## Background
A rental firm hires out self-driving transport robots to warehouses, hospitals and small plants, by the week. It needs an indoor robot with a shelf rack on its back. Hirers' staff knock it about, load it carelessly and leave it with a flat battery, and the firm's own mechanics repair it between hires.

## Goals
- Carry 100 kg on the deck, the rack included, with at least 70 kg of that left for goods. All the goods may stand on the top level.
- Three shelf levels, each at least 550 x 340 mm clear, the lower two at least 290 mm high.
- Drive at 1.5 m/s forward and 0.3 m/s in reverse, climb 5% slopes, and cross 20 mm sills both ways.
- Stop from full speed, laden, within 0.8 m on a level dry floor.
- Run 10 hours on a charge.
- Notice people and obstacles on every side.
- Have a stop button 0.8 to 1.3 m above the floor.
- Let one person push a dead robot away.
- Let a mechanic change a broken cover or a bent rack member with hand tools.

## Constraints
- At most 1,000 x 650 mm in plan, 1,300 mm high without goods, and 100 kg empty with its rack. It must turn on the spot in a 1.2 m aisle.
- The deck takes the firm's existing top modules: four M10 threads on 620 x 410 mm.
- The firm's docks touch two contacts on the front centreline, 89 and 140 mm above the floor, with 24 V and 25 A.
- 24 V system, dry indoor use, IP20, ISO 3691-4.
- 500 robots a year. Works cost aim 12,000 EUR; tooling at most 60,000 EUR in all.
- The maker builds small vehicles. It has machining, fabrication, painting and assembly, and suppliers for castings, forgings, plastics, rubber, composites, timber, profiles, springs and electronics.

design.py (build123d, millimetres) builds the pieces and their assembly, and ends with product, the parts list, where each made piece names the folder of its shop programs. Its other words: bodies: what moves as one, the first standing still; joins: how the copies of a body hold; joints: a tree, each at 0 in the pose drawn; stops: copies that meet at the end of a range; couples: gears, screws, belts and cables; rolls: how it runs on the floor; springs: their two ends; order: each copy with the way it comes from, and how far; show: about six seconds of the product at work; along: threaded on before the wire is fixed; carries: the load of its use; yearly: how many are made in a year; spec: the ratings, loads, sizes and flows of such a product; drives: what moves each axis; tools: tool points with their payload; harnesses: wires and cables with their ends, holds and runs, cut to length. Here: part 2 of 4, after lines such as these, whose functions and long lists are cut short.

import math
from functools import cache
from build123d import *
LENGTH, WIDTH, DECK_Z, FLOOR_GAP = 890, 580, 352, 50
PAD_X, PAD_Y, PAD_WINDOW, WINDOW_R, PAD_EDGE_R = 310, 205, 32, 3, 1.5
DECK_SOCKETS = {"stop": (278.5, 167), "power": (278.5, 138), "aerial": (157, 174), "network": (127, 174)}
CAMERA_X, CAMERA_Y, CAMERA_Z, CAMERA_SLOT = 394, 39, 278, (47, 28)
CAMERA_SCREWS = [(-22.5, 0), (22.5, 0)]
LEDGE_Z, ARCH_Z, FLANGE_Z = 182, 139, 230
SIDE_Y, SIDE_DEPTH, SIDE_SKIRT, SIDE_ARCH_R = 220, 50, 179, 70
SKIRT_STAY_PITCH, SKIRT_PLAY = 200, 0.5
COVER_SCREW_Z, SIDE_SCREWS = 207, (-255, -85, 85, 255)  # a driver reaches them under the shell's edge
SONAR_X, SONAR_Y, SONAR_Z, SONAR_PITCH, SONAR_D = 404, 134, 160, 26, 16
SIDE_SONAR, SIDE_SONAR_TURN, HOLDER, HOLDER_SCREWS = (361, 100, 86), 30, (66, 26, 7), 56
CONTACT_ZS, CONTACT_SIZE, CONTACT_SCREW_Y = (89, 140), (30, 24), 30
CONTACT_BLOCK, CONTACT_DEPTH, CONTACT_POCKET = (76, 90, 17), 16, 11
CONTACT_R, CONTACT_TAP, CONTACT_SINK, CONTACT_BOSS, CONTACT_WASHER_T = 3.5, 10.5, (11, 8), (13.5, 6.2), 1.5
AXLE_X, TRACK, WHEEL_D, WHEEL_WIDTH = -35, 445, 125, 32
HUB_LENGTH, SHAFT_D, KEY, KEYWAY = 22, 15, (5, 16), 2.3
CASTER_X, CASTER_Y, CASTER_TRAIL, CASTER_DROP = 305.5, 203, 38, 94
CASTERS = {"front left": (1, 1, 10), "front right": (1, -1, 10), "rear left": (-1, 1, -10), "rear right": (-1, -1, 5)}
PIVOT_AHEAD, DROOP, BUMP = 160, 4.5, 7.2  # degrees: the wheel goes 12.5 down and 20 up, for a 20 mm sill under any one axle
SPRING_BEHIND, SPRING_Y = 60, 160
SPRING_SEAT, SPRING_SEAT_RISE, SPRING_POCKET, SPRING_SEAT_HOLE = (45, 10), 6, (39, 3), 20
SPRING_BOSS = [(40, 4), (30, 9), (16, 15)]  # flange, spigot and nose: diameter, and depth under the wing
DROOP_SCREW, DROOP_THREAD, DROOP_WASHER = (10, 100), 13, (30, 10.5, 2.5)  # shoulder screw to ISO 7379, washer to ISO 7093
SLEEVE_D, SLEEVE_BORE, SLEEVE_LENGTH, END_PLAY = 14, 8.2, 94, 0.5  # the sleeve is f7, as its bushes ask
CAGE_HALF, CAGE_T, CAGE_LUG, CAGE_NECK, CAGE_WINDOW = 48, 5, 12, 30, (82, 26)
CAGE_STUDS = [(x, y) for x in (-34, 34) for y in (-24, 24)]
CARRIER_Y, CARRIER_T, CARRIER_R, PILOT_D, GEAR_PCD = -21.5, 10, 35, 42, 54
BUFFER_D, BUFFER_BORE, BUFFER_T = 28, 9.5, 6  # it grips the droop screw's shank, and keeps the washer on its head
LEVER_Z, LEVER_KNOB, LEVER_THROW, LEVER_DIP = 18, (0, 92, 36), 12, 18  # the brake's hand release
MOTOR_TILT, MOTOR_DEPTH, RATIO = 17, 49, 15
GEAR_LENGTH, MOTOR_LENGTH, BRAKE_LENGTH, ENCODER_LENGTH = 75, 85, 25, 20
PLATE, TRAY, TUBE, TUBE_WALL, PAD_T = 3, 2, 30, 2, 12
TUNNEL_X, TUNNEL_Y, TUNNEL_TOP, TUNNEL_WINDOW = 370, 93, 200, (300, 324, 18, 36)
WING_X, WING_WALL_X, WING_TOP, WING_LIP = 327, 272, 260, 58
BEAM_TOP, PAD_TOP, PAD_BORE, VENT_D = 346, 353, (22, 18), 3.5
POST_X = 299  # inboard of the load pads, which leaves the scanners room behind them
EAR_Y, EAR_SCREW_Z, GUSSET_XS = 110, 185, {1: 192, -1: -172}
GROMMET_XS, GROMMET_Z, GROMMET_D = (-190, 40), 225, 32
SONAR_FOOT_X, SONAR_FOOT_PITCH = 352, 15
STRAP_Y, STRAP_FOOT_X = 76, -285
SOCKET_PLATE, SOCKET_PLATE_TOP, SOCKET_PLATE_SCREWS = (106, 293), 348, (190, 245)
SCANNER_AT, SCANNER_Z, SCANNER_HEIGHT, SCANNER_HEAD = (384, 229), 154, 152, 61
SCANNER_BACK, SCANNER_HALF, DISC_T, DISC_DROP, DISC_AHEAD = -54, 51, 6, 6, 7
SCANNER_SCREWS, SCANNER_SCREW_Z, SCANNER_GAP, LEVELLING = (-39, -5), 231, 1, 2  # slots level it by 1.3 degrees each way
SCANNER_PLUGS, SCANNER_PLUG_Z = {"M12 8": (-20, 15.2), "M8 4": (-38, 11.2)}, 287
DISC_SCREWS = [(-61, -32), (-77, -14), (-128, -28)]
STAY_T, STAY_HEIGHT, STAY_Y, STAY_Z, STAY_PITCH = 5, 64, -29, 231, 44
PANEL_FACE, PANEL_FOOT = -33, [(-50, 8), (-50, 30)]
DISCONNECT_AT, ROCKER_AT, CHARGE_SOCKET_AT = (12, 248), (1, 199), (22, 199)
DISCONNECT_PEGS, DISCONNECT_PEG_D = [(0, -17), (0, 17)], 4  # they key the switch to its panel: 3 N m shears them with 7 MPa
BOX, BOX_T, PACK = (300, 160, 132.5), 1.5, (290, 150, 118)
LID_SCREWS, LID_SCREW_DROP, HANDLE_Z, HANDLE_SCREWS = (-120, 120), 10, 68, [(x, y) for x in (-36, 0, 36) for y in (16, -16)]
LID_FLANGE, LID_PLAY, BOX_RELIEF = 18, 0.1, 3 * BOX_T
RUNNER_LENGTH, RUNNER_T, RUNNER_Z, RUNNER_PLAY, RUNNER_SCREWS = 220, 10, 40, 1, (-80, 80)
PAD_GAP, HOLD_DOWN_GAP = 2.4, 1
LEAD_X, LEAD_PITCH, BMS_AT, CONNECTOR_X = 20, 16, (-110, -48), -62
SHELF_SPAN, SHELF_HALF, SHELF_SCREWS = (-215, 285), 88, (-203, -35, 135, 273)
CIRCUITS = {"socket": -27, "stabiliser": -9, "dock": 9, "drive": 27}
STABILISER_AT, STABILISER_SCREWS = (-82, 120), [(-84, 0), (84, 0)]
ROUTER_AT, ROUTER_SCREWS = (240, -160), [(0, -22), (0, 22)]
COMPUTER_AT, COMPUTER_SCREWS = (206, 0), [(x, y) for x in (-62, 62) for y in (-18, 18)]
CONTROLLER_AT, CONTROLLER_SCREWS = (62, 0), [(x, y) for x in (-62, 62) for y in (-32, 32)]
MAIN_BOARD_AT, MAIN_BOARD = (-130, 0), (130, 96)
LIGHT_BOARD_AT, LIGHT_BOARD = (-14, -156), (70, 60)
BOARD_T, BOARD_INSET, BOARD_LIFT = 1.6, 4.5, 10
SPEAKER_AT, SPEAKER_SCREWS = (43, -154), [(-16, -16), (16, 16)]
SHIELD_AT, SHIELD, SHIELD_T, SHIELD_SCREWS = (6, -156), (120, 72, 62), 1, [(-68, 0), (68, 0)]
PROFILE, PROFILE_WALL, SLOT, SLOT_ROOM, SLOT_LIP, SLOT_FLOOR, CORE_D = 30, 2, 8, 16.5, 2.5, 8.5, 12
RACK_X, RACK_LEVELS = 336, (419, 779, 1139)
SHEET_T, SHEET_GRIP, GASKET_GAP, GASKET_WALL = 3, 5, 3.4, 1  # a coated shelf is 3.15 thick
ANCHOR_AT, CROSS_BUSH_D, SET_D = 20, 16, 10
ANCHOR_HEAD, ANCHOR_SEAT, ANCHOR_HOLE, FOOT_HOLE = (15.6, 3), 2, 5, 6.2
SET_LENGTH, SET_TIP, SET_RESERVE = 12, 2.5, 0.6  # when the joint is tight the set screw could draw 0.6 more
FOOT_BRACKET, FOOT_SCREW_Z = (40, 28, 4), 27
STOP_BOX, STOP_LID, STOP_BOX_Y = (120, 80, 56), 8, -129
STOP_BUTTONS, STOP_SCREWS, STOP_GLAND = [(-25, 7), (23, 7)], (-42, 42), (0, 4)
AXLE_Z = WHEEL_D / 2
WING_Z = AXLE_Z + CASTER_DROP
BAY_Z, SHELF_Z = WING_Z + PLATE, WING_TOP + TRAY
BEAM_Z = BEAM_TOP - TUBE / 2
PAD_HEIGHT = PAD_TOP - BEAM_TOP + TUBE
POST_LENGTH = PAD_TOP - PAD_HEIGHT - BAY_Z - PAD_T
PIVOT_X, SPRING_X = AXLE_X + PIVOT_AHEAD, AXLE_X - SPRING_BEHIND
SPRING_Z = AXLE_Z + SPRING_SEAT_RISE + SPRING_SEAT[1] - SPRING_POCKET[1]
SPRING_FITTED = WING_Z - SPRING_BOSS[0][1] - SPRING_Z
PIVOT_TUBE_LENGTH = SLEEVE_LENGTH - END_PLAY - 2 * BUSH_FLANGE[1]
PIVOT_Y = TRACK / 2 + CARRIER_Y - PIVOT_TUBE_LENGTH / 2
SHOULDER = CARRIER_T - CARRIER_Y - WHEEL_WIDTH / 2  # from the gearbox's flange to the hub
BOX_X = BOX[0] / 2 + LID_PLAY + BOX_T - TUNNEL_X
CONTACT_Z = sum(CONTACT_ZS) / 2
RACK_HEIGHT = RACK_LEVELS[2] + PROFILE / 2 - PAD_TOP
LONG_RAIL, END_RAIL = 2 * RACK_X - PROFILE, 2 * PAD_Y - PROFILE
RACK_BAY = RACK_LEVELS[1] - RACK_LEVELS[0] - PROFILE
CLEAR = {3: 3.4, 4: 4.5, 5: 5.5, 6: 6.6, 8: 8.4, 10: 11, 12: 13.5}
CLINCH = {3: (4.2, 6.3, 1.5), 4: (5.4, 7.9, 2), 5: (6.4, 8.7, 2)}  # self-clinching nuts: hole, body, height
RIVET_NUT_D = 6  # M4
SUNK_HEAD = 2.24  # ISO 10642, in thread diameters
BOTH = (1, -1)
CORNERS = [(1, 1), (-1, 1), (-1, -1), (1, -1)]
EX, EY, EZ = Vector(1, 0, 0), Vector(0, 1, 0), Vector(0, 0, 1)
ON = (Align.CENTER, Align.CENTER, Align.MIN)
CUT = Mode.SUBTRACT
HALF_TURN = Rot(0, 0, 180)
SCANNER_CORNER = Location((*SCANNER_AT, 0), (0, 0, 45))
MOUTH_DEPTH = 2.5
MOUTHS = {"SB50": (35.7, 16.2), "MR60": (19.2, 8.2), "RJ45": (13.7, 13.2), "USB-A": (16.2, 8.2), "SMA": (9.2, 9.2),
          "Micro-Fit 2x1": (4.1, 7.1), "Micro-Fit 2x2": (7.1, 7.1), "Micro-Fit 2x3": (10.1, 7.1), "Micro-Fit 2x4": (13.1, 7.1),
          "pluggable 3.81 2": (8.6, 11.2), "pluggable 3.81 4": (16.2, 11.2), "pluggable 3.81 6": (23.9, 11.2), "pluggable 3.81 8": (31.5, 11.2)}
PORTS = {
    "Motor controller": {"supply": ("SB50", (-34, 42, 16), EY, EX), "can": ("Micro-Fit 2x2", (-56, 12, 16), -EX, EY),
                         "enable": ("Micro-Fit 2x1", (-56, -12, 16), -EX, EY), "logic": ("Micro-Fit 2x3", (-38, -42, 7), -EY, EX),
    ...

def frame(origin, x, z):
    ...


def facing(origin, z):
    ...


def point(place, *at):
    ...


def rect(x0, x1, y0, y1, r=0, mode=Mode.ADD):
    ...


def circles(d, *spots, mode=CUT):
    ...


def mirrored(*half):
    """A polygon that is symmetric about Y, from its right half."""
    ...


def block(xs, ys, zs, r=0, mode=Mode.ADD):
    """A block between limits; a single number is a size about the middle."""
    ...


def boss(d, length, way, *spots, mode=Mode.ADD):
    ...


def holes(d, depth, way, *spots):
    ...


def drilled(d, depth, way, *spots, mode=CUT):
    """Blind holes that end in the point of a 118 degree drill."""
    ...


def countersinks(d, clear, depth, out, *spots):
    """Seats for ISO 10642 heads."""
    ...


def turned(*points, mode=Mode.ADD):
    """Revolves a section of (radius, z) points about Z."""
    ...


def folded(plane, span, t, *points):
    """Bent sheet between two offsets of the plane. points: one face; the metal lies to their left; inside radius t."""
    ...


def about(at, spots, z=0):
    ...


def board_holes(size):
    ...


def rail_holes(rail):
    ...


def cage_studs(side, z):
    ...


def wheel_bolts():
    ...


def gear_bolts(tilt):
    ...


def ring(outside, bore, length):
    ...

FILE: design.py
def make_brake_lever():
    """Pulled forward, from the front caster's arch, it lifts the brake and latches: the robot can then be pushed, but not driven."""
    rod = Vector(LEVER_KNOB) - EY * 32
    with BuildPart() as lever:
        turned((30, -4), (34, -4), (34, 4), (30, 4))
        block(70, (-35, -4), (-4, 4), mode=CUT)
        for s in BOTH:
            boss(4, 8, EX * -s, (s * 31.05, 0, 0))
        boss(5, rod.length, rod, EY * 32)
        with Locations(LEVER_KNOB):
            Sphere(8)
    return lever.part


def make_motor_encoder():
    with BuildPart() as encoder:
        turned((20, 0), (25, 0), (25, ENCODER_LENGTH - 2), (23, ENCODER_LENGTH), (0, ENCODER_LENGTH), (0, 13), (20, 13))
    return encoder.part


# ---------------------------------------------------------------- sensors and their brackets

def scanner_socket(kind):
    return SCANNER_BACK + SCANNER_GAP, SCANNER_PLUGS[kind][0], SCANNER_PLUG_Z - SCANNER_Z


def scanner_plan(inset):
    with BuildSketch() as plan:
        rect(SCANNER_BACK + SCANNER_GAP + inset, 48 - inset, inset - SCANNER_HALF, SCANNER_HALF - inset)
        fillet(plan.vertices().group_by(Axis.X)[-1], 50 - inset)
        fillet(plan.vertices().group_by(Axis.X)[0], 5 - inset)
    return plan.sketch


def make_scanner_body():
    """The scanner hangs head down; its origin is the head's lowest face."""
    z = SCANNER_SCREW_Z - SCANNER_Z
    with BuildPart() as body:
        extrude(Pos(0, 0, SCANNER_HEAD) * scanner_plan(0), SCANNER_HEIGHT - SCANNER_HEAD)
        fillet(body.edges().group_by(Axis.Z)[-1], 3)
        extrude(Pos(0, 0, SCANNER_HEAD + 22) * (scanner_plan(-1) - scanner_plan(0.6)), 0.8, mode=CUT)  # seam of the housing
        with BuildPart(mode=CUT):  # the cap's seam, which rises toward the front
            extrude(scanner_plan(-1) - scanner_plan(0.6), SCANNER_HEIGHT)
            with Locations(Location((0, 0, SCANNER_HEIGHT - 18), (0, -10, 0))):
                Box(120, 120, 0.8, mode=Mode.INTERSECT)
        block((45, 50), 26, (SCANNER_HEAD + 26, SCANNER_HEAD + 56), mode=CUT)  # display
        for s in BOTH:
            holes(5, 9, EY * -s, *[(x, s * SCANNER_HALF, z) for x in SCANNER_SCREWS])
        for kind, (_, d) in SCANNER_PLUGS.items():
            holes(d, MOUTH_DEPTH, EX, scanner_socket(kind))
    return body.part


def make_scanner_head():
    with BuildPart() as head:
        turned((0, 0), (44, 0), (46, 2), (47, 20), (45, 23), (34, 48), (36, 50), (44, 54), (46, SCANNER_HEAD), (0, SCANNER_HEAD))
    return head.part


def make_scanner_bracket():
    """Two cheeks and a back. The slots set the scanner's pitch."""
    back, side = SCANNER_BACK - PLATE, SCANNER_HALF + PLATE
    low, z = LEDGE_Z + 4 - BAY_Z, SCANNER_SCREW_Z - BAY_Z
    with BuildPart() as bracket:
        folded(Plane.XY, (z - 14, z + 33), PLATE, (7, side), (back, side), (back, -side), (7, -side))
        with BuildSketch(Plane.XZ):
            Polygon((-40, z + 33), (7, z + 12), (7, z + 33), align=None)
            circles(CLEAR[5], (SCANNER_SCREWS[0], z), mode=Mode.ADD)
            with Locations((SCANNER_SCREWS[1], z)):
                SlotCenterToCenter(LEVELLING, CLEAR[5], rotation=90)
        extrude(amount=side, both=True, mode=CUT)
        block((back, SCANNER_BACK), 2 * side - 18, (low, z))
        fillet(bracket.edges().filter_by(Axis.Y).group_by(Axis.X)[-1], 8)
        holes(5, PLATE, EX, *[(back, STAY_Y, STAY_Z - BAY_Z + s * STAY_PITCH / 2) for s in BOTH])
    return bracket.part


def make_scanner_stay():
    """Hangs the scanner on the load post, clear of its guard. The slot sets its roll."""
    knee = Vector(0, (PAD_Y - TUBE / 2 - SCANNER_AT[1]) * math.sqrt(2) + PLATE - SCANNER_BACK)
    with BuildPart() as stay:
        folded(Plane.XY, (-STAY_HEIGHT / 2, STAY_HEIGHT / 2), STAY_T, (0, STAY_Y - 11), knee, knee + EX.rotate(Axis.Z, 135) * 52)
        with BuildSketch(Plane.YZ):
            circles(CLEAR[5], (STAY_Y, STAY_PITCH / 2), mode=Mode.ADD)
            with Locations((STAY_Y, -STAY_PITCH / 2)):
                SlotCenterToCenter(LEVELLING, CLEAR[5])
        extrude(amount=-STAY_T, mode=CUT)
    return stay.part


def make_scanner_guard():
    with BuildPart() as guard:
        with BuildSketch():
            circles(100, (DISC_AHEAD, 0), mode=Mode.ADD)
            Polygon((0, -46), (0, 30), (-27, 30), (-63, -2), (-85, -2), (-139, -17), (-139, -39), (-85, -46), align=None)
        extrude(amount=DISC_T)
        countersinks(6, CLEAR[6], DISC_T, -EZ, *about((0, 0), DISC_SCREWS))
    return guard.part


def make_sonar_module():
    with BuildPart() as module:
        block(44, 19, (0, HOLDER[2] - 2))
        for s in BOTH:
            boss(SONAR_D, 12, EZ, (s * SONAR_PITCH / 2, 0, HOLDER[2] - 2))
            holes(SONAR_D - 3, 1.5, -EZ, (s * SONAR_PITCH / 2, 0, HOLDER[2] + 10))
        block(12, 6, (-6, 0))
        block(10, 4.6, (-6, -1), mode=CUT)  # JST PH socket
    return module.part


def holder_body(inset):
    with BuildPart() as body:
        with BuildSketch():
            RectangleRounded(HOLDER[0] - 2 * inset, HOLDER[1] - 2 * inset, 4 - inset)
        extrude(amount=HOLDER[2] - inset, taper=1.5)
        fillet(body.edges().group_by(Axis.Z)[-1], 2.5 - inset)
    return body.part


def make_sonar_holder():
    """A moulded cap that shuts the module in against its bracket."""
    screws = [(s * HOLDER_SCREWS / 2, 0) for s in BOTH]
    with BuildPart() as holder:
        add(holder_body(0))
        add(holder_body(2), mode=CUT)
        with BuildSketch():
            circles(7, *screws, mode=Mode.ADD)
        extrude(amount=HOLDER[2] - 1, taper=-1.5)
        with BuildSketch():
            circles(CLEAR[3] + 0.2, *screws, mode=Mode.ADD)
            circles(SONAR_D + 0.6, *[(s * SONAR_PITCH / 2, 0) for s in BOTH], mode=Mode.ADD)
        extrude(amount=HOLDER[2], taper=1, mode=CUT)
    return holder.part


def make_sonar_bracket():
    y = SONAR_Y - TUNNEL_Y
    with BuildPart() as bracket:
        folded(Plane.XY, (-HOLDER[1] / 2, HOLDER[1] / 2), PLATE, (SONAR_FOOT_X - SONAR_X - 12, 0), (0, 0), (0, y + 34))
        holes(CLEAR[3], PLATE, EY, *[(SONAR_FOOT_X - SONAR_X, 0, s * SONAR_FOOT_PITCH / 2) for s in BOTH])
        with BuildSketch(Plane.YZ):
            rect(y - 8, y + 8, -5, 5, 2)
            circles(3, *[(y + s * HOLDER_SCREWS / 2, 0) for s in BOTH], mode=Mode.ADD)
        extrude(amount=-PLATE, mode=CUT)
    return bracket.part


def make_sonar_wedge():
    """Welded to the tunnel's wall, it turns a side sonar forward, past the trailing caster. X is up, Y to the rear, Z the way the sonar looks."""
    turn, off, rear = math.radians(SIDE_SONAR_TURN), SIDE_SONAR[1] - TUNNEL_Y, HOLDER[1] / 2 + 1
    front, leg = (TRAY * math.cos(turn) - off) / math.sin(turn), (off + (rear - TRAY) * math.sin(turn)) / math.cos(turn)
    with BuildPart() as wedge:
        folded(Plane.YZ, (-HOLDER[0] / 2, HOLDER[0] / 2), TRAY, (rear, -leg), (rear, 0), (front, 0))
        block(16, 9, (-TRAY, 0), 2, CUT)
        holes(3, TRAY, -EZ, *[(s * HOLDER_SCREWS / 2, 0, 0) for s in BOTH])
    return wedge.part


def make_depth_camera():
    with BuildPart() as camera:
        with BuildSketch():
            SlotOverall(72, 32)
        extrude(amount=27)
        fillet(camera.edges().group_by(Axis.Z)[-1], 1.5)
        holes(9, 1, -EZ, *[(x, 0, 27) for x in (-13, 0, 13)])
        holes(3, 6, EZ, *about((0, 0), CAMERA_SCREWS))
        block(12.2, 6.7, (0, MOUTH_DEPTH), mode=CUT)  # USB-C socket
    return camera.part


def make_camera_bracket():
    """Reaches forward from the front cross beam."""
    reach, z = CAMERA_X - PAD_X - TUBE / 2, CAMERA_Z - BEAM_Z
    with BuildPart() as bracket:
        folded(Plane.XZ, (-88, 88), TRAY, (0, 10), (0, z + 22), (reach - TRAY, z + 22), (reach - TRAY, z - 14))
        holes(CLEAR[4], TRAY, EX, *[(0, s * STRAP_Y, 0) for s in BOTH])
        with BuildSketch(Plane.YZ.offset(reach)):
            with Locations([(s * CAMERA_Y, z) for s in BOTH]):
                RectangleRounded(20, 13, 3)
                circles(CLEAR[3], *CAMERA_SCREWS, mode=Mode.ADD)
        extrude(amount=-TRAY, mode=CUT)
    return bracket.part


# ---------------------------------------------------------------- battery and charging

def make_battery_box():
    x, y, high = BOX[0] / 2, BOX[1] / 2, BOX[2]
    with BuildPart() as box:
        folded(Plane.YZ, (BOX_RELIEF - x, x - BOX_RELIEF), BOX_T, (-y, high - BOX_T), (-y, 0), (y, 0), (y, high - BOX_T))
        folded(Plane.XZ, (BOX_RELIEF - y, y - BOX_RELIEF), BOX_T, (-x, high - BOX_T), (-x, 0), (x, 0), (x, high))
        holes(CLINCH[3][0], BOX[1], EY, *[(at, -y, high - LID_SCREW_DROP) for at in LID_SCREWS])
        holes(CLINCH[3][0], BOX_T, EX, *[(-x, at, HANDLE_Z + z) for at, z in HANDLE_SCREWS])
    return box.part


def make_battery_lid():
    """Its rear flange hooks over the wall that bears the handle, and takes the pull into the box's sides."""
    x, y = BOX[0] / 2 + LID_PLAY, BOX[1] / 2 + LID_PLAY
    with BuildPart() as lid:
        folded(Plane.YZ, (BOX_RELIEF - x, BOX[0] / 2), BOX_T, (-y, -LID_FLANGE), (-y, 0), (y, 0), (y, -LID_FLANGE))
        folded(Plane.XZ, (BOX_RELIEF - y, y - BOX_RELIEF), BOX_T, (-x, -LID_FLANGE), (-x, 0), (0, 0))
        holes(CLEAR[3], BOX[1] + 4, EY, *[(at, -y - BOX_T, -LID_SCREW_DROP) for at in LID_SCREWS])
        with BuildSketch():
            circles(GROMMET_D, (LEAD_X, 0), mode=Mode.ADD)
            circles(CLINCH[3][0], *[(CONNECTOR_X, s * 9.5) for s in BOTH], mode=Mode.ADD)
            with Locations(BMS_AT):
                RectangleRounded(38, 21, 3)
        extrude(amount=BOX_T, mode=CUT)
    return lid.part


def make_battery_pack():
    x, y = BMS_AT
    with BuildPart() as pack:
        block(*PACK[:2], (0, PACK[2]), 6)
        block((x - 17, x + 17), (y - 9, y + 9), (PACK[2], BOX[2] + 2), 2)
        block((x - 15.7, x + 15.7), (y - 7.6, y + 7.6), (BOX[2] + 2 - MOUTH_DEPTH, BOX[2] + 2), mode=CUT)  # D-sub 9 socket
    return pack.part


def make_battery_connector():
    with BuildPart() as housing:
        block(48, 39, (0, 19), 2)
        block((24 - MOUTH_DEPTH, 24), 35.7, (1.4, 17.6), mode=CUT)  # SB50 mouth
        holes(9, 2, EX, *[(-24, s * LEAD_PITCH / 2, 9.5) for s in BOTH])
        holes(CLEAR[3], 19, EZ, *[(0, s * 9.5, 0) for s in BOTH])
        holes(6.5, 2, -EZ, *[(0, s * 9.5, 19) for s in BOTH])
    return housing.part


def make_battery_handle():
    """A chest handle, folded down."""
    with BuildPart() as handle:
        block(100, 44, (0, 1.5), 8)
        block(70, (2, 10), (1.5, 9))
        with BuildLine(Plane.XY.offset(5)) as bail:
            FilletPolyline((30, 6), (44, 6), (44, -42), (-44, -42), (-44, 6), (-30, 6), radius=8)
        with BuildSketch(Plane(bail.line @ 0, z_dir=bail.line % 0)):
            Circle(3)
        sweep()
        holes(CLEAR[3], 2, EZ, *about((0, 0), HANDLE_SCREWS))
    return handle.part


def make_battery_runner():
    """A slippery strip with a lead-in, screwed to the tunnel's wall. It guides the box with play."""
    half, high = RUNNER_LENGTH / 2, TUNNEL_Y - PLATE - BOX[1] / 2 - RUNNER_PLAY
    with BuildPart() as runner:
        with BuildSketch():
            Polygon((-half, 0), (half, 0), (half, high), (15 - half, high), (-half, 4), align=None)
        extrude(amount=RUNNER_T)
        holes(3, high, EY, *[(x, 0, RUNNER_T / 2) for x in RUNNER_SCREWS])
    return runner.part


def make_battery_retainer():
    """Presses the battery against its pads; the tongue keeps its rear end down."""
    high = FLOOR_GAP + PLATE + BOX[2] + BOX_T + HOLD_DOWN_GAP - EAR_SCREW_Z
    with BuildPart() as plate:
        with BuildSketch() as outline:
            mirrored((56, -38), (56, -75), (91, -75), (91, -11), (EAR_Y + 10, -11), (EAR_Y + 10, 14), (78, 14), (46, -18), (39, -18), (39, -4))
            fillet(outline.vertices(), 2)
            circles(CLEAR[3] + 0.4, (-EAR_Y, 0), (EAR_Y, 0))
        extrude(amount=PLATE)
        folded(Plane.YZ, (-39, 39), PLATE, (-12, 0), (high + PLATE, 0), (high, -14))
    return plate.part


def make_front_plate():
    """Takes the push of the dock into the tunnel's end."""
    with BuildPart() as plate:
        with BuildSketch() as outline:
            mirrored((TUNNEL_Y - 0.5, FLOOR_GAP + 1 - EAR_SCREW_Z), (TUNNEL_Y - 0.5, -9), (EAR_Y + 10, -9), (EAR_Y + 10, 7),
                     (TUNNEL_Y, 7), (TUNNEL_Y - 14, -7))
            fillet(outline.vertices(), 3)
            circles(CLEAR[3] + 0.4, (-EAR_Y, 0), (EAR_Y, 0))
            circles(CLINCH[5][0], *[(s * CONTACT_SCREW_Y, CONTACT_Z - EAR_SCREW_Z) for s in BOTH])
            circles(GROMMET_D, *[(CONTACT_SCREW_Y + 6, z - EAR_SCREW_Z) for z in CONTACT_ZS])
        extrude(amount=TRAY)
    return plate.part


def contact_spots():
    return [(0, z - CONTACT_Z) for z in CONTACT_ZS]


def contact_pocket():
    with BuildSketch() as pocket:
        RectangleRounded(CONTACT_SIZE[0] + 0.4, CONTACT_SIZE[1] + 0.4, CONTACT_R)
    return pocket.sketch


def make_contact_block():
    thick = CONTACT_BLOCK[2]
    cover_screws = [(s * CONTACT_SCREW_Y, y, thick) for s in BOTH for _, y in contact_spots()]
    with BuildPart() as insulator:
        block(*CONTACT_BLOCK[:2], (0, thick), 4)
        with BuildSketch(Plane.XY.offset(thick)):
            with Locations(contact_spots()):
                add(contact_pocket())
        extrude(amount=-CONTACT_POCKET, mode=CUT)
        holes(CONTACT_BOSS[0] + 0.5, thick, EZ, *about((0, 0), contact_spots()))
        holes(4, thick, -EZ, *cover_screws)
        holes(CLEAR[5], thick, EZ, *[(s * CONTACT_SCREW_Y, 0, 0) for s in BOTH])
        holes(*CONTACT_SINK, -EZ, *[(s * CONTACT_SCREW_Y, 0, thick) for s in BOTH])
    return insulator.part


def make_charge_contact():
    """Its boss stands through the block, so that the terminal is clamped on brass alone."""
    back = (0, 0, -CONTACT_BOSS[1])
    with BuildPart() as contact:
        block(*CONTACT_SIZE, (0, CONTACT_DEPTH), CONTACT_R)
        boss(*CONTACT_BOSS, EZ, back)
        holes(5, CONTACT_TAP, EZ, back)
        holes(4.2, CONTACT_TAP + 2, EZ, back)
    return contact.part


def make_contact_washer():
    return ring(20, 5.3, CONTACT_WASHER_T)


def make_switch_panel():
    (sy, sz), (ry, rz), (cy, cz) = [(y, z - BAY_Z) for y, z in (DISCONNECT_AT, ROCKER_AT, CHARGE_SOCKET_AT)]
    with BuildPart() as panel:
        folded(Plane.XZ, (-38, -2), PLATE, (-60, 0), (PANEL_FACE, 0), (PANEL_FACE, 22))
        with BuildSketch(Plane.YZ.offset(PANEL_FACE)) as face:
            rect(-18, 38, 20, sz + 26)
            fillet(face.vertices().group_by(Axis.Y)[-1], 24)
            circles(22.3, (sy, sz))
            circles(DISCONNECT_PEG_D + 0.2, *about((sy, sz), DISCONNECT_PEGS))
            circles(16.3, (cy, cz))
            rect(ry - 6.4, ry + 6.4, rz - 9.6, rz + 9.6, mode=CUT)
        extrude(amount=-PLATE)
        holes(CLEAR[3], PLATE, EZ, *about((0, 0), PANEL_FOOT))
    return panel.part


def make_disconnect_switch():
    with BuildPart() as switch:
        turned((0, -35), (19, -35), (21, -33), (21, -PLATE), (11, -PLATE), (11, 9), (4.05, 9), (4.05, -4), (7, -4), (7, -8.2), (0, -8.2))
        boss(6, 12, -EZ, (-11, 0, -35), (11, 0, -35))
        boss(DISCONNECT_PEG_D, PLATE - 0.3, EZ, *about((0, 0), DISCONNECT_PEGS, -PLATE))
    return switch.part


def make_disconnect_spindle():
    with BuildPart() as spindle:
        turned((0, -8.1), (6.9, -8.1), (6.9, -4.1), (4, -4.1), (4, 10), (0, 10))
        block(5.5, 5.5, (10, 24))
    return spindle.part


def make_disconnect_knob():
    with BuildPart() as knob:
        turned((0, 10), (22, 10), (22, 32), (19, 36), (0, 36))
        block(5.45, 5.45, (10, 24), mode=CUT)
        with Locations((0, 0, 16)), PolarLocations(25, 6):
            Cylinder(6, 20, align=ON, mode=CUT)
        holes(28, 0.6, -EZ, (0, 0, 36))  # the face plate and its two screws
        holes(5, 1.6, -EZ, (-9, 0, 36), (9, 0, 36))
    return knob.part


def make_rocker_switch():
    with BuildPart() as switch:
        block(19, 12.7, (-11, 0))
        block(21, 15, (0, 2))
        with BuildSketch(Plane.XZ):
            Polygon((-8.3, 2), (8.3, 2), (8.3, 5.1), (-8.3, 3.1), align=None)
        extrude(amount=5, both=True)
        for s in BOTH:
            block((s * 3.1, s * 3.9), 4.8, (-17.1, -11))
    return switch.part


def make_charge_socket():
    with BuildPart() as socket:
        turned((0, -22), (8, -22), (8, 0), (12, 0), (12, 2), (11, 3), (6.5, 3), (6.5, -10), (0, -10))
    return socket.part


def panel_nut(thread, flats, height):
    with BuildPart() as nut:
        with BuildSketch():
            RegularPolygon(flats / 2, 6, major_radius=False)
            Circle(thread / 2, mode=CUT)
        extrude(amount=height)
    return nut.part


# ---------------------------------------------------------------- electronics

def make_electronics_shelf():
    with BuildPart() as shelf:
        with BuildSketch():
            rect(*SHELF_SPAN, -SHELF_HALF, SHELF_HALF, 6)
            circles(CLEAR[3] + 0.4, *[(x, s * STRAP_Y) for x in SHELF_SCREWS for s in BOTH])
            circles(CLINCH[4][0], *about(COMPUTER_AT, COMPUTER_SCREWS), *about(CONTROLLER_AT, CONTROLLER_SCREWS))
            circles(CLINCH[3][0], *about(MAIN_BOARD_AT, board_holes(MAIN_BOARD)))
        extrude(amount=TRAY)
    return shelf.part


def make_strap():
    """Ties the rear cross beam to the top of a wing."""
    foot, high = STRAP_FOOT_X + PAD_X + TUBE / 2, BEAM_Z - WING_TOP
    with BuildPart() as strap:
        folded(Plane.XZ, (-11, 11), TRAY, (-TRAY, high + 10), (-TRAY, 0), (foot + 8, 0))
        fillet(strap.edges().filter_by(Axis.X).group_by(Axis.Z)[-1], 6)
        holes(CLEAR[4], TRAY, -EX, (0, 0, high))
        holes(CLEAR[3] + 0.4, TRAY, EZ, (foot, 0, 0))
    return strap.part


def make_radio_shield():
    x, y, high = SHIELD[0] / 2, SHIELD[1] / 2, SHIELD[2]
    with BuildPart() as shield:
        folded(Plane.XZ, (-y, y), SHIELD_T, (-x - 14, 0), (-x, 0), (-x, high), (x, high), (x, 0), (x + 14, 0))
        holes(CLEAR[3], SHIELD_T, EZ, *about((0, 0), SHIELD_SCREWS))
        with Locations((SPEAKER_AT[0] - SHIELD_AT[0], 0, high)), GridLocations(8, 8, 4, 4):
            Cylinder(2.25, SHIELD_T, align=ON, mode=CUT)
    return shield.part


def board(size):
    with BuildPart() as laminate:
        with BuildSketch():
            Rectangle(*size)
            circles(3.2, *board_holes(size))
        extrude(amount=BOARD_T)
    return laminate.part


def make_interface_board():
    return board(MAIN_BOARD)


def make_light_board():
    return board(LIGHT_BOARD)


def din_rail(rail):
    """Top-hat rail 35 x 7.5 to EN 60715."""
    with BuildPart() as hat:
        with BuildSketch(Plane.YZ):
            mirrored((13.5, 0), (13.5, 6.5), (17.5, 6.5), (17.5, 7.5), (12.5, 7.5), (12.5, 1))
        extrude(amount=rail[2] / 2, both=True)
        holes(CLEAR[3], 1, EZ, *about((0, 0), rail_holes(rail)))
    return hat.part


def rail_unit(length, width, height):
    """A case whose foot hooks under both lips of the rail."""
    with BuildPart() as case:
        block(length, width, (-3, height), 1.5)
        with BuildSketch(Plane.YZ):
            mirrored((18, -3), (17, -1.6), (17, -1.05), (17.55, -1.05), (17.55, 0))
        extrude(amount=length, both=True, mode=CUT)
    return case.part


def make_fuse_block():
    with BuildPart() as fuses:
        add(rail_unit(80, 64, 45))
        for x in CIRCUITS.values():
            block((x - 2.5, x + 2.5), 19, (45, 54), 1)  # blade fuse
    return fuses.part


def make_contactor():
    with BuildPart() as contactor:
        add(rail_unit(45, 58, 62))
        block(45, 26, (62, 73), 1.5)
    return contactor.part


def make_charge_relay():
    with BuildPart() as relay:
        add(rail_unit(36, 58, 50))
        block(30, 26, (50, 64), 1.5)
    return relay.part


def make_safety_controller():
    """Four modules: processor with gateway, two for inputs and outputs, and a speed monitor."""
    with BuildPart() as controller:
        add(rail_unit(90, 92, 120))
        for x in (-22.5, 0, 22.5):
            block((x - 0.5, x + 0.5), 98, (118, 120), mode=CUT)
        sockets("Safety controller")
    return controller.part


def make_stabiliser():
    with BuildPart() as case:
        block(180, 38, (0, 1.5), 2)
        block(156, 38, (0, 98))
        holes(CLEAR[3], 2, EZ, *about((0, 0), STABILISER_SCREWS))
        with Locations((0, 0, 97)), GridLocations(8, 8, 12, 4):
            Cylinder(2.5, 1, align=ON, mode=CUT)
    return case.part


def make_motor_controller():
    with BuildPart() as controller:
        block(136, 84, (0, 3), 3)
        block(112, 84, (3, 28), 3)
        holes(CLEAR[4], 3, EZ, *about((0, 0), CONTROLLER_SCREWS))
        sockets("Motor controller")
    return controller.part


def make_computer():
    with BuildPart() as computer:
        block(136, 52, (0, 3), 3)
        block(112, 116, (0, 46), 5)
        with Locations((0, 0, 38)), GridLocations(0, 8, 1, 13):
            Box(112, 4, 8, align=ON, mode=CUT)
        holes(CLEAR[4], 3, EZ, *about((0, 0), COMPUTER_SCREWS))
        sockets("Computer")
    return computer.part


def make_access_point():
    with BuildPart() as router:
        block(30, 56, (0, 3), 3)
        block(100, 28, (0, 80), 4)
        holes(CLEAR[3], 3, EZ, *about((0, 0), ROUTER_SCREWS))
        sockets("Access point")
    return router.part


def make_speaker():
    with BuildPart() as speaker:
        block(40, 40, (0, 3), 4)
        turned((0, 0), (18, 0), (18, 18), (14, 18), (6, 14), (0, 15))
        holes(CLEAR[3], 3, EZ, *about((0, 0), SPEAKER_SCREWS))
    return speaker.part


def sockets(unit):
    """Sinks the unit's sockets into its case."""
    for kind, at, out, row in PORTS[unit].values():
        with Locations(frame(at, row, -out)):
            Box(*MOUTHS[kind], MOUTH_DEPTH, align=ON, mode=CUT)


def make_socket_plate():
    """Its origin lies on the left beam's inner face, level with the plate's top."""
    inner = PAD_Y - TUBE / 2
    with BuildPart() as plate:
        folded(Plane.YZ, SOCKET_PLATE, TRAY, (0, -27), (0, 0), (-72, 0))
        holes(CLEAR[4], TRAY, -EY, *[(x, 0, BEAM_Z - SOCKET_PLATE_TOP) for x in SOCKET_PLATE_SCREWS])
        holes(16.3, TRAY, -EZ, *about((0, -inner), DECK_SOCKETS.values()))
    return plate.part


def make_deck_socket():
    """The four differ in their inserts (stop loop, power, network, coaxial)"""
    with BuildPart() as socket:
        turned((0, -16), (8, -16), (8, 0), (10, 0), (10, 3), (9, 4), (6, 4), (6, -6), (0, -6))  # M12 x 1 to IEC 61076-2-101, in an M16 body
    return socket.part


def make_socket_cap():
    with BuildPart() as cap:
        turned((0, -8), (6, -8), (6, 0), (8, 0), (8, 2), (4, 2), (4, 6), (0, 6))
    return cap.part


def grommet(wall):
    r = GROMMET_D / 2
    with BuildPart() as rubber:
        turned((r - 3, -2), (r + 1, -2), (r + 1.5, 0), (r, 0), (r, wall), (r + 1.5, wall), (r + 1, wall + 2), (r - 3, wall + 2))
    return rubber.part


def make_tie_mount():
    with BuildPart() as mount:
        block(19, 19, (0, 1.5), 2)
        block(9, 6, (1.5, 4.5))
        block(5, 6, (1.5, 3.2), mode=CUT)
    return mount.part


def make_rubber_pad():
    with BuildPart() as pad:
        turned((0, -3), (8.4, -3), (10, 0), (0, 0))
    return pad.part


# ---------------------------------------------------------------- rack

def profile_section():
    """30 x 30 with 8 mm slots toward +X and +Y; the other two faces are closed."""
    wide = SLOT_ROOM / 2
    with BuildSketch() as section:
        RectangleRounded(PROFILE, PROFILE, 2)
        Circle(CORE_D / 2, mode=CUT)
        for start, roof in ((0, PROFILE / 2 - SLOT_LIP), (180, PROFILE / 2 - PROFILE_WALL)):
            with PolarLocations(0, 2, start, 180):
                Polygon((SLOT_FLOOR, 1 - wide), (SLOT_FLOOR + 1, -wide), (roof, -wide), (roof, wide), (SLOT_FLOOR + 1, wide),
                        (SLOT_FLOOR, wide - 1), align=None, mode=CUT)
        with GridLocations(23, 23, 2, 2):
            RectangleRounded(3.6, 3.6, 0.8, mode=CUT)
        rect(SLOT_FLOOR + 1, PROFILE, -SLOT / 2, SLOT / 2, mode=CUT)
        rect(-SLOT / 2, SLOT / 2, SLOT_FLOOR + 1, PROFILE, mode=CUT)
    return section.sketch


def post_holes():
    """Diameter and place of the holes in both slots' floors: one for each rail's anchor, one for the tip of the foot's screw."""
    foot = -RACK_HEIGHT / 2
    return [(ANCHOR_HOLE, foot + z - PAD_TOP) for z in RACK_LEVELS] + [(FOOT_HOLE, foot + FOOT_SCREW_Z)]


def make_rack_post():
    with BuildPart() as post:
        extrude(profile_section(), RACK_HEIGHT / 2, both=True)
        for d, z in post_holes():
            for way in (EX, EY):
                holes(d, PROFILE / 2, way, (0, 0, z))
    return post.part


def rack_rail(length):
    with BuildPart() as rail:
        extrude(profile_section(), length / 2, both=True)
        drilled(CROSS_BUSH_D, PROFILE / 2 + SLOT_FLOOR, EY, *[(0, -PROFILE / 2, s * (length / 2 - ANCHOR_AT)) for s in BOTH])
    return rail.part


def make_long_rail():
    return rack_rail(LONG_RAIL)


def make_end_rail():
    return rack_rail(END_RAIL)


def make_rail_anchor():
    """Its nose stands in a hole of the post, and its hammer head is turned behind the slot's lips. The set screw's cone
    bears on the far flank of a conical seat and draws the rail tight; there is a seat for a screw from above, and one for a screw from the side."""
    r, neck, nose, tip = CORE_D / 2 - 0.05, SLOT / 2 - 0.2, ANCHOR_HOLE / 2 - 0.03, 5 - PROFILE / 2
    reach, head, end = ANCHOR_HEAD[0] / 2, -SLOT_LIP - ANCHOR_HEAD[1], ANCHOR_AT + 11
    with BuildPart() as anchor:
        turned((0, tip), (nose - 0.4, tip), (nose, tip + 0.4), (nose, head), (reach, head), (reach, -SLOT_LIP), (0, -SLOT_LIP))
        block(SLOT - 0.2, PROFILE, (tip, 0), mode=Mode.INTERSECT)
        turned((0, head), (neck, head), (neck, 1), (r, 3), (r, end - 1), (r - 1, end), (0, end))
        with Locations([facing(way * ANCHOR_SEAT + EZ * (ANCHOR_AT - SET_RESERVE), way) for way in (EX, EY)]):
            Cone(SET_TIP / 2, SET_TIP / 2 + 5, 5, align=ON, mode=CUT)
    return anchor.part


def make_cross_bush():
    """Lies across the rail, flush with its face. The anchor passes through it along X."""
    r, end = CROSS_BUSH_D / 2 - 0.03, 0.2 - SLOT_FLOOR
    with BuildPart() as bush:
        turned((0, end), (r - 0.5, end), (r, end + 0.5), (r, PROFILE / 2), (0, PROFILE / 2))
        holes(CORE_D, 2 * PROFILE, EX, (-PROFILE, 0, 0))
        holes(SET_D, PROFILE, EZ, (0, 0, 0))
    return bush.part


def gasket(length):
    """A thin channel that snaps into the empty slot; the sheet then slides in between its lips."""
    face, lip, out, gap = PROFILE / 2, PROFILE / 2 - SLOT_LIP - 0.1, SLOT / 2, GASKET_GAP / 2
    half = [(SLOT_FLOOR, out), (lip - 2, out), (lip, out + 0.4), (lip, out), (face, out), (face, gap + 0.5), (face - 0.7, gap), (lip, gap),
            (lip - 1.2, out - GASKET_WALL), (SLOT_FLOOR + GASKET_WALL, out - GASKET_WALL)]
    with BuildPart() as strip:
        with BuildSketch():
            Polygon(*[(x, -y) for x, y in half], *half[::-1], align=None)
        extrude(amount=length / 2 - 1, both=True)
    return strip.part


def make_long_gasket():
    return gasket(LONG_RAIL)


def make_end_gasket():
    return gasket(END_RAIL)


def make_post_gasket():
    return gasket(RACK_BAY)


def rack_sheet(length, width, cable_way):
    """A sheet that reaches into the slots round an opening, notched at its corners."""
    with BuildPart() as sheet:
        with BuildSketch():
            Rectangle(length + 2 * SHEET_GRIP, width - 1)
            Rectangle(length - 1, width + 2 * SHEET_GRIP)
            if cable_way:
                with Locations((-length / 2, -width / 2)):
                    RectangleRounded(2 * cable_way, 2 * cable_way, 5, mode=CUT)
        extrude(amount=SHEET_T)
    return sheet.part

def make_rack_shelf():
    return rack_sheet(LONG_RAIL, END_RAIL, 15)


def make_end_panel():
    return rack_sheet(END_RAIL, RACK_BAY, 0)


def make_post_cap():
    with BuildPart() as cap:
        block(PROFILE, PROFILE, (0, 2), 2)
        chamfer(cap.edges().group_by(Axis.Z)[-1], 0.6)
        boss(CORE_D + 0.1, 8, -EZ, (0, 0, 0))
    return cap.part


def make_foot_bracket():
    leg, width, base = FOOT_BRACKET
    with BuildPart() as bracket:
        with BuildSketch(Plane.XZ):
            Polygon((0, 0), (leg, 0), (leg, base), (base, leg), (0, leg), align=None)
        extrude(amount=width / 2, both=True)
        block((2.5, leg), width - 6, (base, leg), mode=CUT)
        holes(CLEAR[10], base, EZ, (RACK_X - PROFILE / 2 - PAD_X, 0, 0))
        holes(CLEAR[6], 3, EX, (0, 0, FOOT_SCREW_Z))
    return bracket.part


def make_slot_nut():
    with BuildPart() as nut:
        with BuildSketch(Plane.YZ):
            mirrored((6, -6.3), (7, -5.3), (7, -SLOT_LIP), (3.9, -SLOT_LIP), (3.9, -0.5))
        extrude(amount=9, both=True)
        Hole(3)
    return nut.part


def stop_lid_screws():
    return [(a * (STOP_BOX[0] / 2 - 6), b * (STOP_BOX[1] / 2 - 6)) for a, b in CORNERS]


def stop_case(zs, room):
    with BuildPart() as case:
        block(*STOP_BOX[:2], zs, 6)
        with BuildSketch(Plane.XY.offset(room[0])):
            Rectangle(STOP_BOX[0] - 5, STOP_BOX[1] - 5)
            with Locations(stop_lid_screws()):
                RectangleRounded(10, 10, 1, mode=CUT)
        extrude(amount=room[1] - room[0], mode=CUT)
    return case.part


def make_stop_box():
    back = STOP_LID - STOP_BOX[2]
    with BuildPart() as box:
        add(stop_case((back, 0), (back + 4, 0)))
        holes(3, 12, -EZ, *about((0, 0), stop_lid_screws()))
        holes(CLEAR[6], 3, -EY, *[(x, STOP_BOX[1] / 2, STOP_LID - PROFILE / 2) for x in STOP_SCREWS])
        holes(12, 4, EZ, (*STOP_GLAND, back))
    return box.part


def make_stop_box_lid():
    with BuildPart() as lid:
        add(stop_case((0, STOP_LID), (0, STOP_LID - 3)))
        fillet(lid.edges().group_by(Axis.Z)[-1], 2)
        holes(22.3, STOP_LID, EZ, *about((0, 0), STOP_BUTTONS))
        holes(CLEAR[3], STOP_LID, EZ, *about((0, 0), stop_lid_screws()))
        holes(6.2, 4, -EZ, *about((0, 0), stop_lid_screws(), STOP_LID))
    return lid.part


def button_body(bezel):
    """A 22 mm operator with its contacts; the origin is on the lid's face."""
    with BuildPart() as body:
        turned((0, -26), (10, -26), (10, -12), (11, -12), (11, 0), (14.5, 0), (14.5, bezel - 1), (13.5, bezel),
               (9.05, bezel), (9.05, 2), (10, 2), (10, -4), (0, -4))
    return body.part


def make_stop_switch():
    return button_body(12)


def make_stop_mushroom():
    with BuildPart() as mushroom:
        turned((0, 0), (9.95, 0), (9.95, 2), (9, 2), (9, 17), (14, 17), (15, 24), (20, 27), (20, 37), (0, 39))
        fillet(mushroom.edges().filter_by(GeomType.CIRCLE).sort_by(Axis.Z)[-1], 4)
    return mushroom.part


def make_reset_switch():
    return button_body(9)


def make_reset_cap():
    with BuildPart() as cap:
        turned((0, 0), (9.95, 0), (9.95, 2), (9, 2), (9, 9), (0, 10))
    return cap.part


def make_cable_gland():
    with BuildPart() as gland:
        turned((2.7, -8), (6, -8), (6, 5.5), (8.4, 5.5), (8.4, 16), (6, 22), (2.7, 22))
        add(panel_nut(11, 15, 3.5))
    return gland.part


def make_stop_plug():
    """An angled M12 plug. Only its coupling nut turns to screw it in"""
    with BuildPart() as plug:
        turned((0, -8), (6, -8), (6, 0), (7.5, 0), (7.5, 26), (5, 29), (0, 29))
        boss(12, 28, EX, (0, 0, 20))
    return plug.part


# ---------------------------------------------------------------- fasteners
# Machine screws, set screws and caster stems have a nylon locking patch on the thread

def screw(d, length, key, *head):
    top = head[-1][1] if head else 0
    tip = min(0.12 * d, 0.6)
    with BuildPart() as bolt:
        turned((0, -length), (d / 2 - tip, -length), (d / 2, tip - length), (d / 2, 0), *head, (0, top))
        with BuildSketch(Plane.XY.offset(top)):
            RegularPolygon(key / 2, 6, major_radius=False)
        extrude(amount=-0.4 * d, mode=CUT)
    return bolt.part


def button_screw(d, length):
    across, high, key = {3: (5.7, 1.65, 2), 4: (7.6, 2.2, 2.5), 5: (9.5, 2.75, 3), 6: (10.5, 3.3, 4)}[d]
    return screw(d, length, key, (across / 2, 0), (across / 2, 0.15 * high), (0.45 * across, 0.4 * high), (0.23 * across, high))


def cap_screw(d, length):
    across, key = {8: (13, 6), 10: (16, 8)}[d]
    return screw(d, length, key, (across / 2, 0), (across / 2, 0.9 * d), (0.45 * across, d))


def sunk_screw(d, length):
    r = SUNK_HEAD * d / 2
    with BuildPart() as bolt:
        add(screw(d, length, {4: 2.5, 6: 4}[d]))
        turned((d / 2, d / 2 - r), (r, 0), (d / 2, 0))
    return bolt.part


def make_set_screw():
    with BuildPart() as grub:
        add(screw(SET_D, SET_LENGTH, SET_D / 2))
        turned((SET_TIP / 2, -SET_LENGTH), (SET_D, -SET_LENGTH), (SET_D, SET_D - SET_TIP / 2 - SET_LENGTH), mode=CUT)
    return grub.part


def clinch_nut(d):
    hole, body, high = CLINCH[d]
    with BuildPart() as nut:
        turned((d / 2, -0.9), (hole / 2, -0.9), (hole / 2, 0), (body / 2, 0), (body / 2, high), (d / 2, high))
    return nut.part


def make_cage_stud():
    with BuildPart() as pin:
        turned((0, 0), (3, 0), (3, 19.4), (2.4, 20), (0, 20))
    return pin.part


def make_rivet_nut():
    return ring(RIVET_NUT_D, 4, 10.5)  # it has a thin flush head, and bulges behind the wall when set


def make_board_standoff():
    return ring(CLINCH[3][0], 3, BOARD_LIFT)


def make_cover_screw():
    return screw(3, 7, 2, (4.5, 0), (4.5, 0.8), (2.85, 0.8), (2.6, 1.5), (1.3, 2.5))


def standoff(d, flats, length):
    """Hexagonal, with a stud below and a tapped hole above."""
    with BuildPart() as post:
        with BuildSketch():
            RegularPolygon(flats / 2, 6, major_radius=False)
        extrude(amount=length)
        boss(d, 5, -EZ, (0, 0, 0))
        holes(d, min(length - 1.5, 10), -EZ, (0, 0, length))
    return post.part


# ---------------------------------------------------------------- where each copy stands, what joins it, and when it goes in

PLACES, JOINS = {}, []


def fit(piece, *places):
    """Enters copies of a piece, and gives their names."""
    known = PLACES.setdefault(piece, [])
    known += places
    return [f"{piece}-{k + 1}" for k in range(len(known) - len(places), len(known))]


def place_of(copy):
    piece, _, k = copy.rpartition("-")
    return PLACES[piece][int(k) - 1]


def direction(place, way):
    return [round(v, 6) for v in point(place, *way) - place.position]


def join(how, these, those):
    """Joins copies in pairs; a shorter second list is shared out evenly."""
    JOINS.extend([a, those[k * len(those) // len(these)], how] for k, a in enumerate(these))


def put(copies, travel=25, way=EZ):
    """Steps that bring each copy in from its own way."""
    groups = {}
    for copy in copies:
        groups.setdefault(tuple(direction(place_of(copy), way)), []).append(copy)
    return [{"put": names, "from": list(side), "travel": travel} for side, names in groups.items()]


def together(copies, travel, side):
    return [{"put": copies, "from": list(side), "travel": travel}]


def aside(name, first, steps, travel, side):
    return [{"group": name, "steps": [{"put": first}, *steps]}, *together([f"@{name}"], travel, side)]


def screws(size, spots, way=EZ, place=Location(), room=1):
    return put(fit(f"Screw {size}", *[place * facing(spot, way) for spot in spots]), int(size.split("x")[1]) + room)


def by_way(copies, *moves):
    return [{"put": copies, "path": [list(move) for move in moves]}]


def press_in(piece, host, spots, way, side=EZ):
    """Self-clinching hardware, at spots in its host's own coordinates."""
    hardware = fit(piece, *[place_of(host[0]) * facing(spot, way) for spot in spots])
    join("press", hardware, host)
    return put(hardware, 20, side)


def both_ends(place):
    return [place, HALF_TURN * place]


def side_sonar(s):
    x, y, z = SIDE_SONAR
    return frame((x, s * y, z), EZ * -s, (EY * s).rotate(Axis.Z, -s * SIDE_SONAR_TURN))


def weld_frame():
    """MAG welded in a jig, then powder coated."""
    tunnel = fit("Tunnel", Pos(0, 0, FLOOR_GAP))
    stop = fit("Battery stop", frame((BOX_X + BOX[0] / 2 + PAD_GAP, 0, FLOOR_GAP + PLATE), EY, EX))
    lips = fit("Cover lip", *both_ends(Pos(TUNNEL_X, 0, FLOOR_GAP)))
    ears = fit("End ear", *[frame((a * TUNNEL_X, b * TUNNEL_Y, (COVER_SCREW_Z + EAR_SCREW_Z) / 2), EX * a, EZ * a * b) for a, b in CORNERS])
    wings = fit("Left wing", Pos(0, 0, WING_Z)) + fit("Right wing", Pos(0, 0, WING_Z))
    gussets = fit("Gusset", *[frame((GUSSET_XS[a] - b * PLATE / 2, b * TUNNEL_Y, WING_Z), EY * b, EX * b) for a, b in CORNERS])
    guard_seats = fit("Guard seat", *both_ends(Pos(0, 0, WING_Z - DISC_DROP)))
    wedges = fit("Sonar wedge", *[side_sonar(s) for s in BOTH])
    bosses = fit("Spring boss", *[facing((SPRING_X, s * SPRING_Y, WING_Z), -EZ) for s in BOTH])
    skirt_stays = fit("Skirt stay", *[frame((AXLE_X + (a * SKIRT_STAY_PITCH - b * PLATE) / 2, b * SIDE_Y, FLOOR_GAP), EY * b, EX * b) for a, b in CORNERS])
    seats = fit("Caster seat", *[frame((a * CASTER_X, b * PAD_Y, BAY_Z), EX * b, EZ) for a, b in CORNERS])
    posts = fit("Load post", *[Pos(a * POST_X, b * PAD_Y, BAY_Z + PAD_T + POST_LENGTH / 2) for a, b in CORNERS])
    pads = fit("Load pad", *[Pos(a * PAD_X, b * PAD_Y, PAD_TOP - PAD_HEIGHT) for a, b in CORNERS])
    long_beams = fit("Long beam", *both_ends(frame((0, PAD_Y, BEAM_Z), -EY, EX)))
    front, rear = fit("Cross beam", *both_ends(frame((PAD_X, 0, BEAM_Z), EX, EY)))
    stays = fit("Scanner stay", *both_ends(SCANNER_CORNER * Pos(SCANNER_BACK - PLATE, 0, STAY_Z)))
    nuts = []
    for beam, zs in ((long_beams[0], SOCKET_PLATE_SCREWS), (front, (STRAP_Y, -STRAP_Y)), (rear, (STRAP_Y, -STRAP_Y))):
        nuts += fit("Rivet nut", *[place_of(beam) * facing((TUBE / 2, 0, z), -EX) for z in zs])
        join("crimp", nuts[-2:], [beam])
    standoffs = press_in("Board standoff", wings[1:], about(LIGHT_BOARD_AT, board_holes(LIGHT_BOARD)), EZ, -EZ)
    for these, those in ((stays, posts[::2]), (stop + lips + ears + wedges + wings + gussets + guard_seats, tunnel), (gussets, wings),
                         (guard_seats, wings), (bosses, wings), (skirt_stays, wings), (seats, wings), (posts, seats),
                         (pads, posts), (posts, long_beams), (pads, long_beams), (pads, [front, rear, rear, front])):
        join("weld", these, those)
    return [{"group": "frame", "steps": [
        {"put": tunnel}, *together(stop, 160, EZ), *put(lips, way=-EZ), *put(ears, way=EY), *put(wedges),
        *together(wings[:1], 60, EZ), *aside("right wing", wings[1:], standoffs, 60, EZ), *put(gussets + skirt_stays, way=-EY),
        *put(guard_seats, way=-EZ), *put(bosses), *put(seats), *put(posts), *put(stays), *put(pads),
        *together(long_beams, 45, EZ), *together([front, rear], 45, EZ), *put(nuts, way=-EZ)]}, {"put": ["@frame"]}]


BODIES, JOINTS, STOPS, COUPLES, SPRINGS, DRIVES, WHEELS = {"chassis": []}, [], [], [], [], [], []


def joint(name, kind, on, copies, place, **more):
    BODIES[name] = copies
    JOINTS.append({"name": name, "type": kind, "on": on, "moves": name, "at": list(place.position), "axis": direction(place, EZ), **more})


def fit_caster(name):
    a, b, swivel = CASTERS[name]
    head = Location((a * CASTER_X, b * CASTER_Y, WING_Z), (0, 0, swivel))
    axle = head * frame((-CASTER_TRAIL, 0, -CASTER_DROP), EX, EY)
    stem, fork, wheel = fit("Caster stem", head), fit("Caster fork", head), fit("Caster wheel", axle) + fit("Caster tyre", axle)
    BODIES["chassis"] += stem
    joint(f"{name} swivel", "hinge", "chassis", fork, head)
    joint(f"{name} caster", "hinge", f"{name} swivel", wheel, axle)
    WHEELS.append([f"{name} caster", wheel[1]])
    return together(stem + fork + wheel, 20, -EZ)


def gearbox_place(s):
    return frame((AXLE_X, s * (TRACK / 2 + CARRIER_Y - CARRIER_T), AXLE_Z), EX.rotate(Axis.Y, -MOTOR_TILT), EY * s)


def motor_place(s):
    """Z runs along the rotor, and X is its upper side."""
    return gearbox_place(s) * frame((GEAR_LENGTH, 0, -MOTOR_DEPTH), EY * -s, EX)


def fit_wheel(name, s, rocker, shaft):
    """A flange keyed to the gearbox's shaft, and the wheel bolted to it."""
    seat = gearbox_place(s) * Pos(0, 0, SHOULDER)
    key, flange = fit("Shaft key", seat * Pos(0, 0, HUB_LENGTH / 2)), fit("Wheel flange", seat)
    hub, tread = (fit(piece, seat * Pos(0, 0, WHEEL_WIDTH / 2)) for piece in ("Wheel hub", "Wheel tread"))
    washer, end_screw = fit("Wheel washer", seat * Pos(0, 0, HUB_LENGTH)), screws("M6x16", [(0, 0, HUB_LENGTH + 2)], place=seat)
    bolts = screws("M5x16", about((0, 0), wheel_bolts(), HUB_LENGTH), place=seat)
    join("overmould", tread, hub)
    joint(name, "hinge", rocker, shaft + key + flange + hub + tread + washer + end_screw[0]["put"] + bolts[0]["put"],
          facing((AXLE_X, s * TRACK / 2, AXLE_Z), EY))
    WHEELS.append([name, tread[0]])
    return [*put(key, 8, EX), *put(flange), *aside(name, hub, [{"put": tread, "in_place": "poured"}], 30, EY * s), *bolts, *put(washer), *end_screw]


def fit_drive(name, s):
    """The rocker is built aside with its gearmotor, wheel and cage, and goes in from below with its spring slack.
    The frame's weight on the wheel then sets the spring, and the droop screw goes in."""
    gearbox, motor, pivot = gearbox_place(s), motor_place(s), frame((PIVOT_X, s * PIVOT_Y, AXLE_Z), EX, EY * s)
    plate = fit("Carrier plate", frame((AXLE_X, s * (TRACK / 2 + CARRIER_Y - CARRIER_T / 2) + CARRIER_T / 2, AXLE_Z), EX, -EY))
    tube = fit("Pivot tube", pivot * facing((0, 0, PIVOT_TUBE_LENGTH / 2), -EZ))
    seat = fit("Spring seat", frame((SPRING_X, s * SPRING_Y, AXLE_Z + SPRING_SEAT_RISE), EY * s, EZ))
    spring = fit("Drive spring", Pos(SPRING_X, s * SPRING_Y, SPRING_Z))
    bushes = fit("Pivot bush", *[pivot * facing((0, 0, k * PIVOT_TUBE_LENGTH / 2), EZ * k) for k in BOTH])
    tail = motor * frame((0, 0, MOTOR_LENGTH), EX * -s, EZ) * Rot(0, 0, -s * LEVER_DIP)
    stator, brake = fit("Motor stator", motor), fit("Motor brake", tail)
    case = (fit("Gearbox housing", gearbox) + fit("Output bearing", gearbox * Pos(0, 0, -10), gearbox * Pos(0, 0, -78))
            + fit("Shaft seal", gearbox * Pos(0, 0, 1)) + brake + fit("Release switch", tail)
            + fit("Motor encoder", motor * Pos(0, 0, MOTOR_LENGTH + BRAKE_LENGTH)) + stator)
    shaft, rotor = fit("Output shaft", gearbox), fit("Motor rotor", motor) + fit("Gearbox input", motor)
    lever = fit("Brake lever", tail * Pos(0, 0, LEVER_Z))
    hanger = Pos(SPRING_X, s * SPRING_Y, WING_Z - SPRING_BOSS[2][1] - DROOP_SCREW[1])
    droop_screw, washer = fit("Droop screw", facing(hanger.position, -EZ)), fit("Droop washer", hanger)
    on_washer = fit("Buffer", hanger * Pos(0, 0, DROOP_WASHER[2]))
    on_wing = fit("Buffer", Pos(AXLE_X, s * (TRACK / 2 + CARRIER_Y - CARRIER_T / 2), WING_Z - BUFFER_T))
    sleeve, cage = fit("Pivot sleeve", pivot), fit("Drive cage", Pos(PIVOT_X, s * PIVOT_Y, WING_Z))
    bolt, nut = (fit(piece, pivot * facing((0, 0, k * (SLEEVE_LENGTH / 2 + CAGE_T)), EZ * k)) for piece, k in (("Pivot bolt", -1), ("Pivot nut", 1)))
    gear_screws = screws("M5x20", about((0, 0), gear_bolts(0), CARRIER_T), place=gearbox)
    join("weld", tube + seat, plate)  # MAG, all round
    join("press", bushes, tube)
    join("press", on_washer, droop_screw)
    join("glue", on_wing, [f"{name.capitalize()} wing-1"])

    rocker, axle = f"{name} rocker", f"{name} wheel"
    joint(rocker, "hinge", "chassis", plate + tube + seat + bushes + case + gear_screws[0]["put"], facing(pivot.position, EY),
          range=[-DROOP, BUMP], holds_by="load")
    wheel_steps = fit_wheel(axle, s, rocker, shaft)
    joint(f"{name} rotor", "hinge", rocker, rotor, motor)
    joint(f"{name} brake release", "hinge", rocker, lever, place_of(lever[0]) * facing((0, 0, 0), EX), range=[0, LEVER_THROW], holds_by=brake + lever)
    STOPS.extend([{"joint": rocker, "at": -DROOP, "between": seat + on_washer}, {"joint": rocker, "at": BUMP, "between": plate + on_wing}])
    SPRINGS.append({"copy": spring[0], "from": [rocker, [SPRING_X, s * SPRING_Y, SPRING_Z]],
                    "to": ["chassis", [SPRING_X, s * SPRING_Y, SPRING_Z + SPRING_FITTED]]})
    COUPLES.append({"follows": f"{name} rotor", "drive": axle, "ratio": s * RATIO, "between": [rotor[1], shaft[0]], "unit": True})
    DRIVES.append({"joint": axle, "by": stator + rotor[:1], "rated": 10, "peak": 20, "speed": 1375, "brake": True})
    steps = [*put(tube), *put(seat, way=-EX), *put(bushes), *together(case + shaft + rotor + lever, 45, EY * -s), *gear_screws,
             *put(sleeve, SLEEVE_LENGTH + 5),
             *aside(f"{name} cage", cage, press_in("Cage stud", cage, about((0, 0), CAGE_STUDS, -CAGE_T), EZ, -EZ), 110, EZ),
             *put(bolt, 125), *put(nut), *wheel_steps, *put(spring)]
    return [*put(on_wing, way=-EZ), *aside(f"{name} drive", plate, steps, 130, -EZ), *put(fit("Lock nut", *[Pos(p) for p in cage_studs(s, BAY_Z)])),
            *aside(f"{name} droop stop", droop_screw, put(washer, 120) + put(on_washer, 120), 120, -EZ)]


def fit_sonar(place):
    return (put(fit("Sonar module", place), 10) + put(fit("Sonar holder", place), 20)
            + screws("M3x10", [(s * HOLDER_SCREWS / 2, 0, HOLDER[2]) for s in BOTH], place=place))


def fit_sonars():
    """The two beside the front casters watch the front corners, and count in forward travel only."""
    steps = []
    for a, b in CORNERS:
        bracket = frame((a * SONAR_X, b * TUNNEL_Y, SONAR_Z), EX * a, EZ * a * b)
        steps += put(fit("Sonar bracket", bracket), 10, EY)
        steps += screws("M3x6", [(SONAR_FOOT_X - SONAR_X, PLATE, s * SONAR_FOOT_PITCH / 2) for s in BOTH], EY, bracket)
        steps += fit_sonar(frame((a * SONAR_X, b * SONAR_Y, SONAR_Z), EY, EX * a))
    for s in BOTH:
        steps += fit_sonar(side_sonar(s))
    return steps


def fit_scanner(turn):
    """The guard is screwed to the frame's underside and the scanner hangs on a post, so a knock on the one doesn't move the other."""
    corner, under = turn * SCANNER_CORNER, WING_Z - DISC_DROP - DISC_T
    scanner, behind = corner * Pos(0, 0, SCANNER_Z), SCANNER_BACK - PLATE - STAY_T
    return [*put(fit("Scanner guard", corner * Pos(0, 0, under)), way=-EZ),
            *put(fit("Sunk screw M6x12", *[corner * facing((*p, under), -EZ) for p in DISC_SCREWS])),
            *put(fit("Scanner bracket", corner * Pos(0, 0, BAY_Z)), 90, EX),
            *screws("M5x8", [(behind, STAY_Y, STAY_Z + s * STAY_PITCH / 2) for s in BOTH], -EX, corner),
            *put(fit("Scanner body", scanner) + fit("Scanner head", scanner), 70, EX),
            *[step for s in BOTH for step in
              screws("M5x10", [(x, s * (SCANNER_HALF + PLATE), SCANNER_SCREW_Z) for x in SCANNER_SCREWS], EY * s, corner)]]


def fit_grommets(piece, host, *places):
    grommets = fit(piece, *places)
    join("snap", grommets, [host])
    return put(grommets, 8)


def screw_down(piece, at, spots, z, foot, size="M3x6", travel=25):
    return put(fit(piece, Pos(*at[:2], z)), travel) + screws(size, about(at, spots, z + foot))


def fit_board(piece, at, size, underside):
    return screw_down(piece, at, board_holes(size), underside + BOARD_LIFT, BOARD_T)
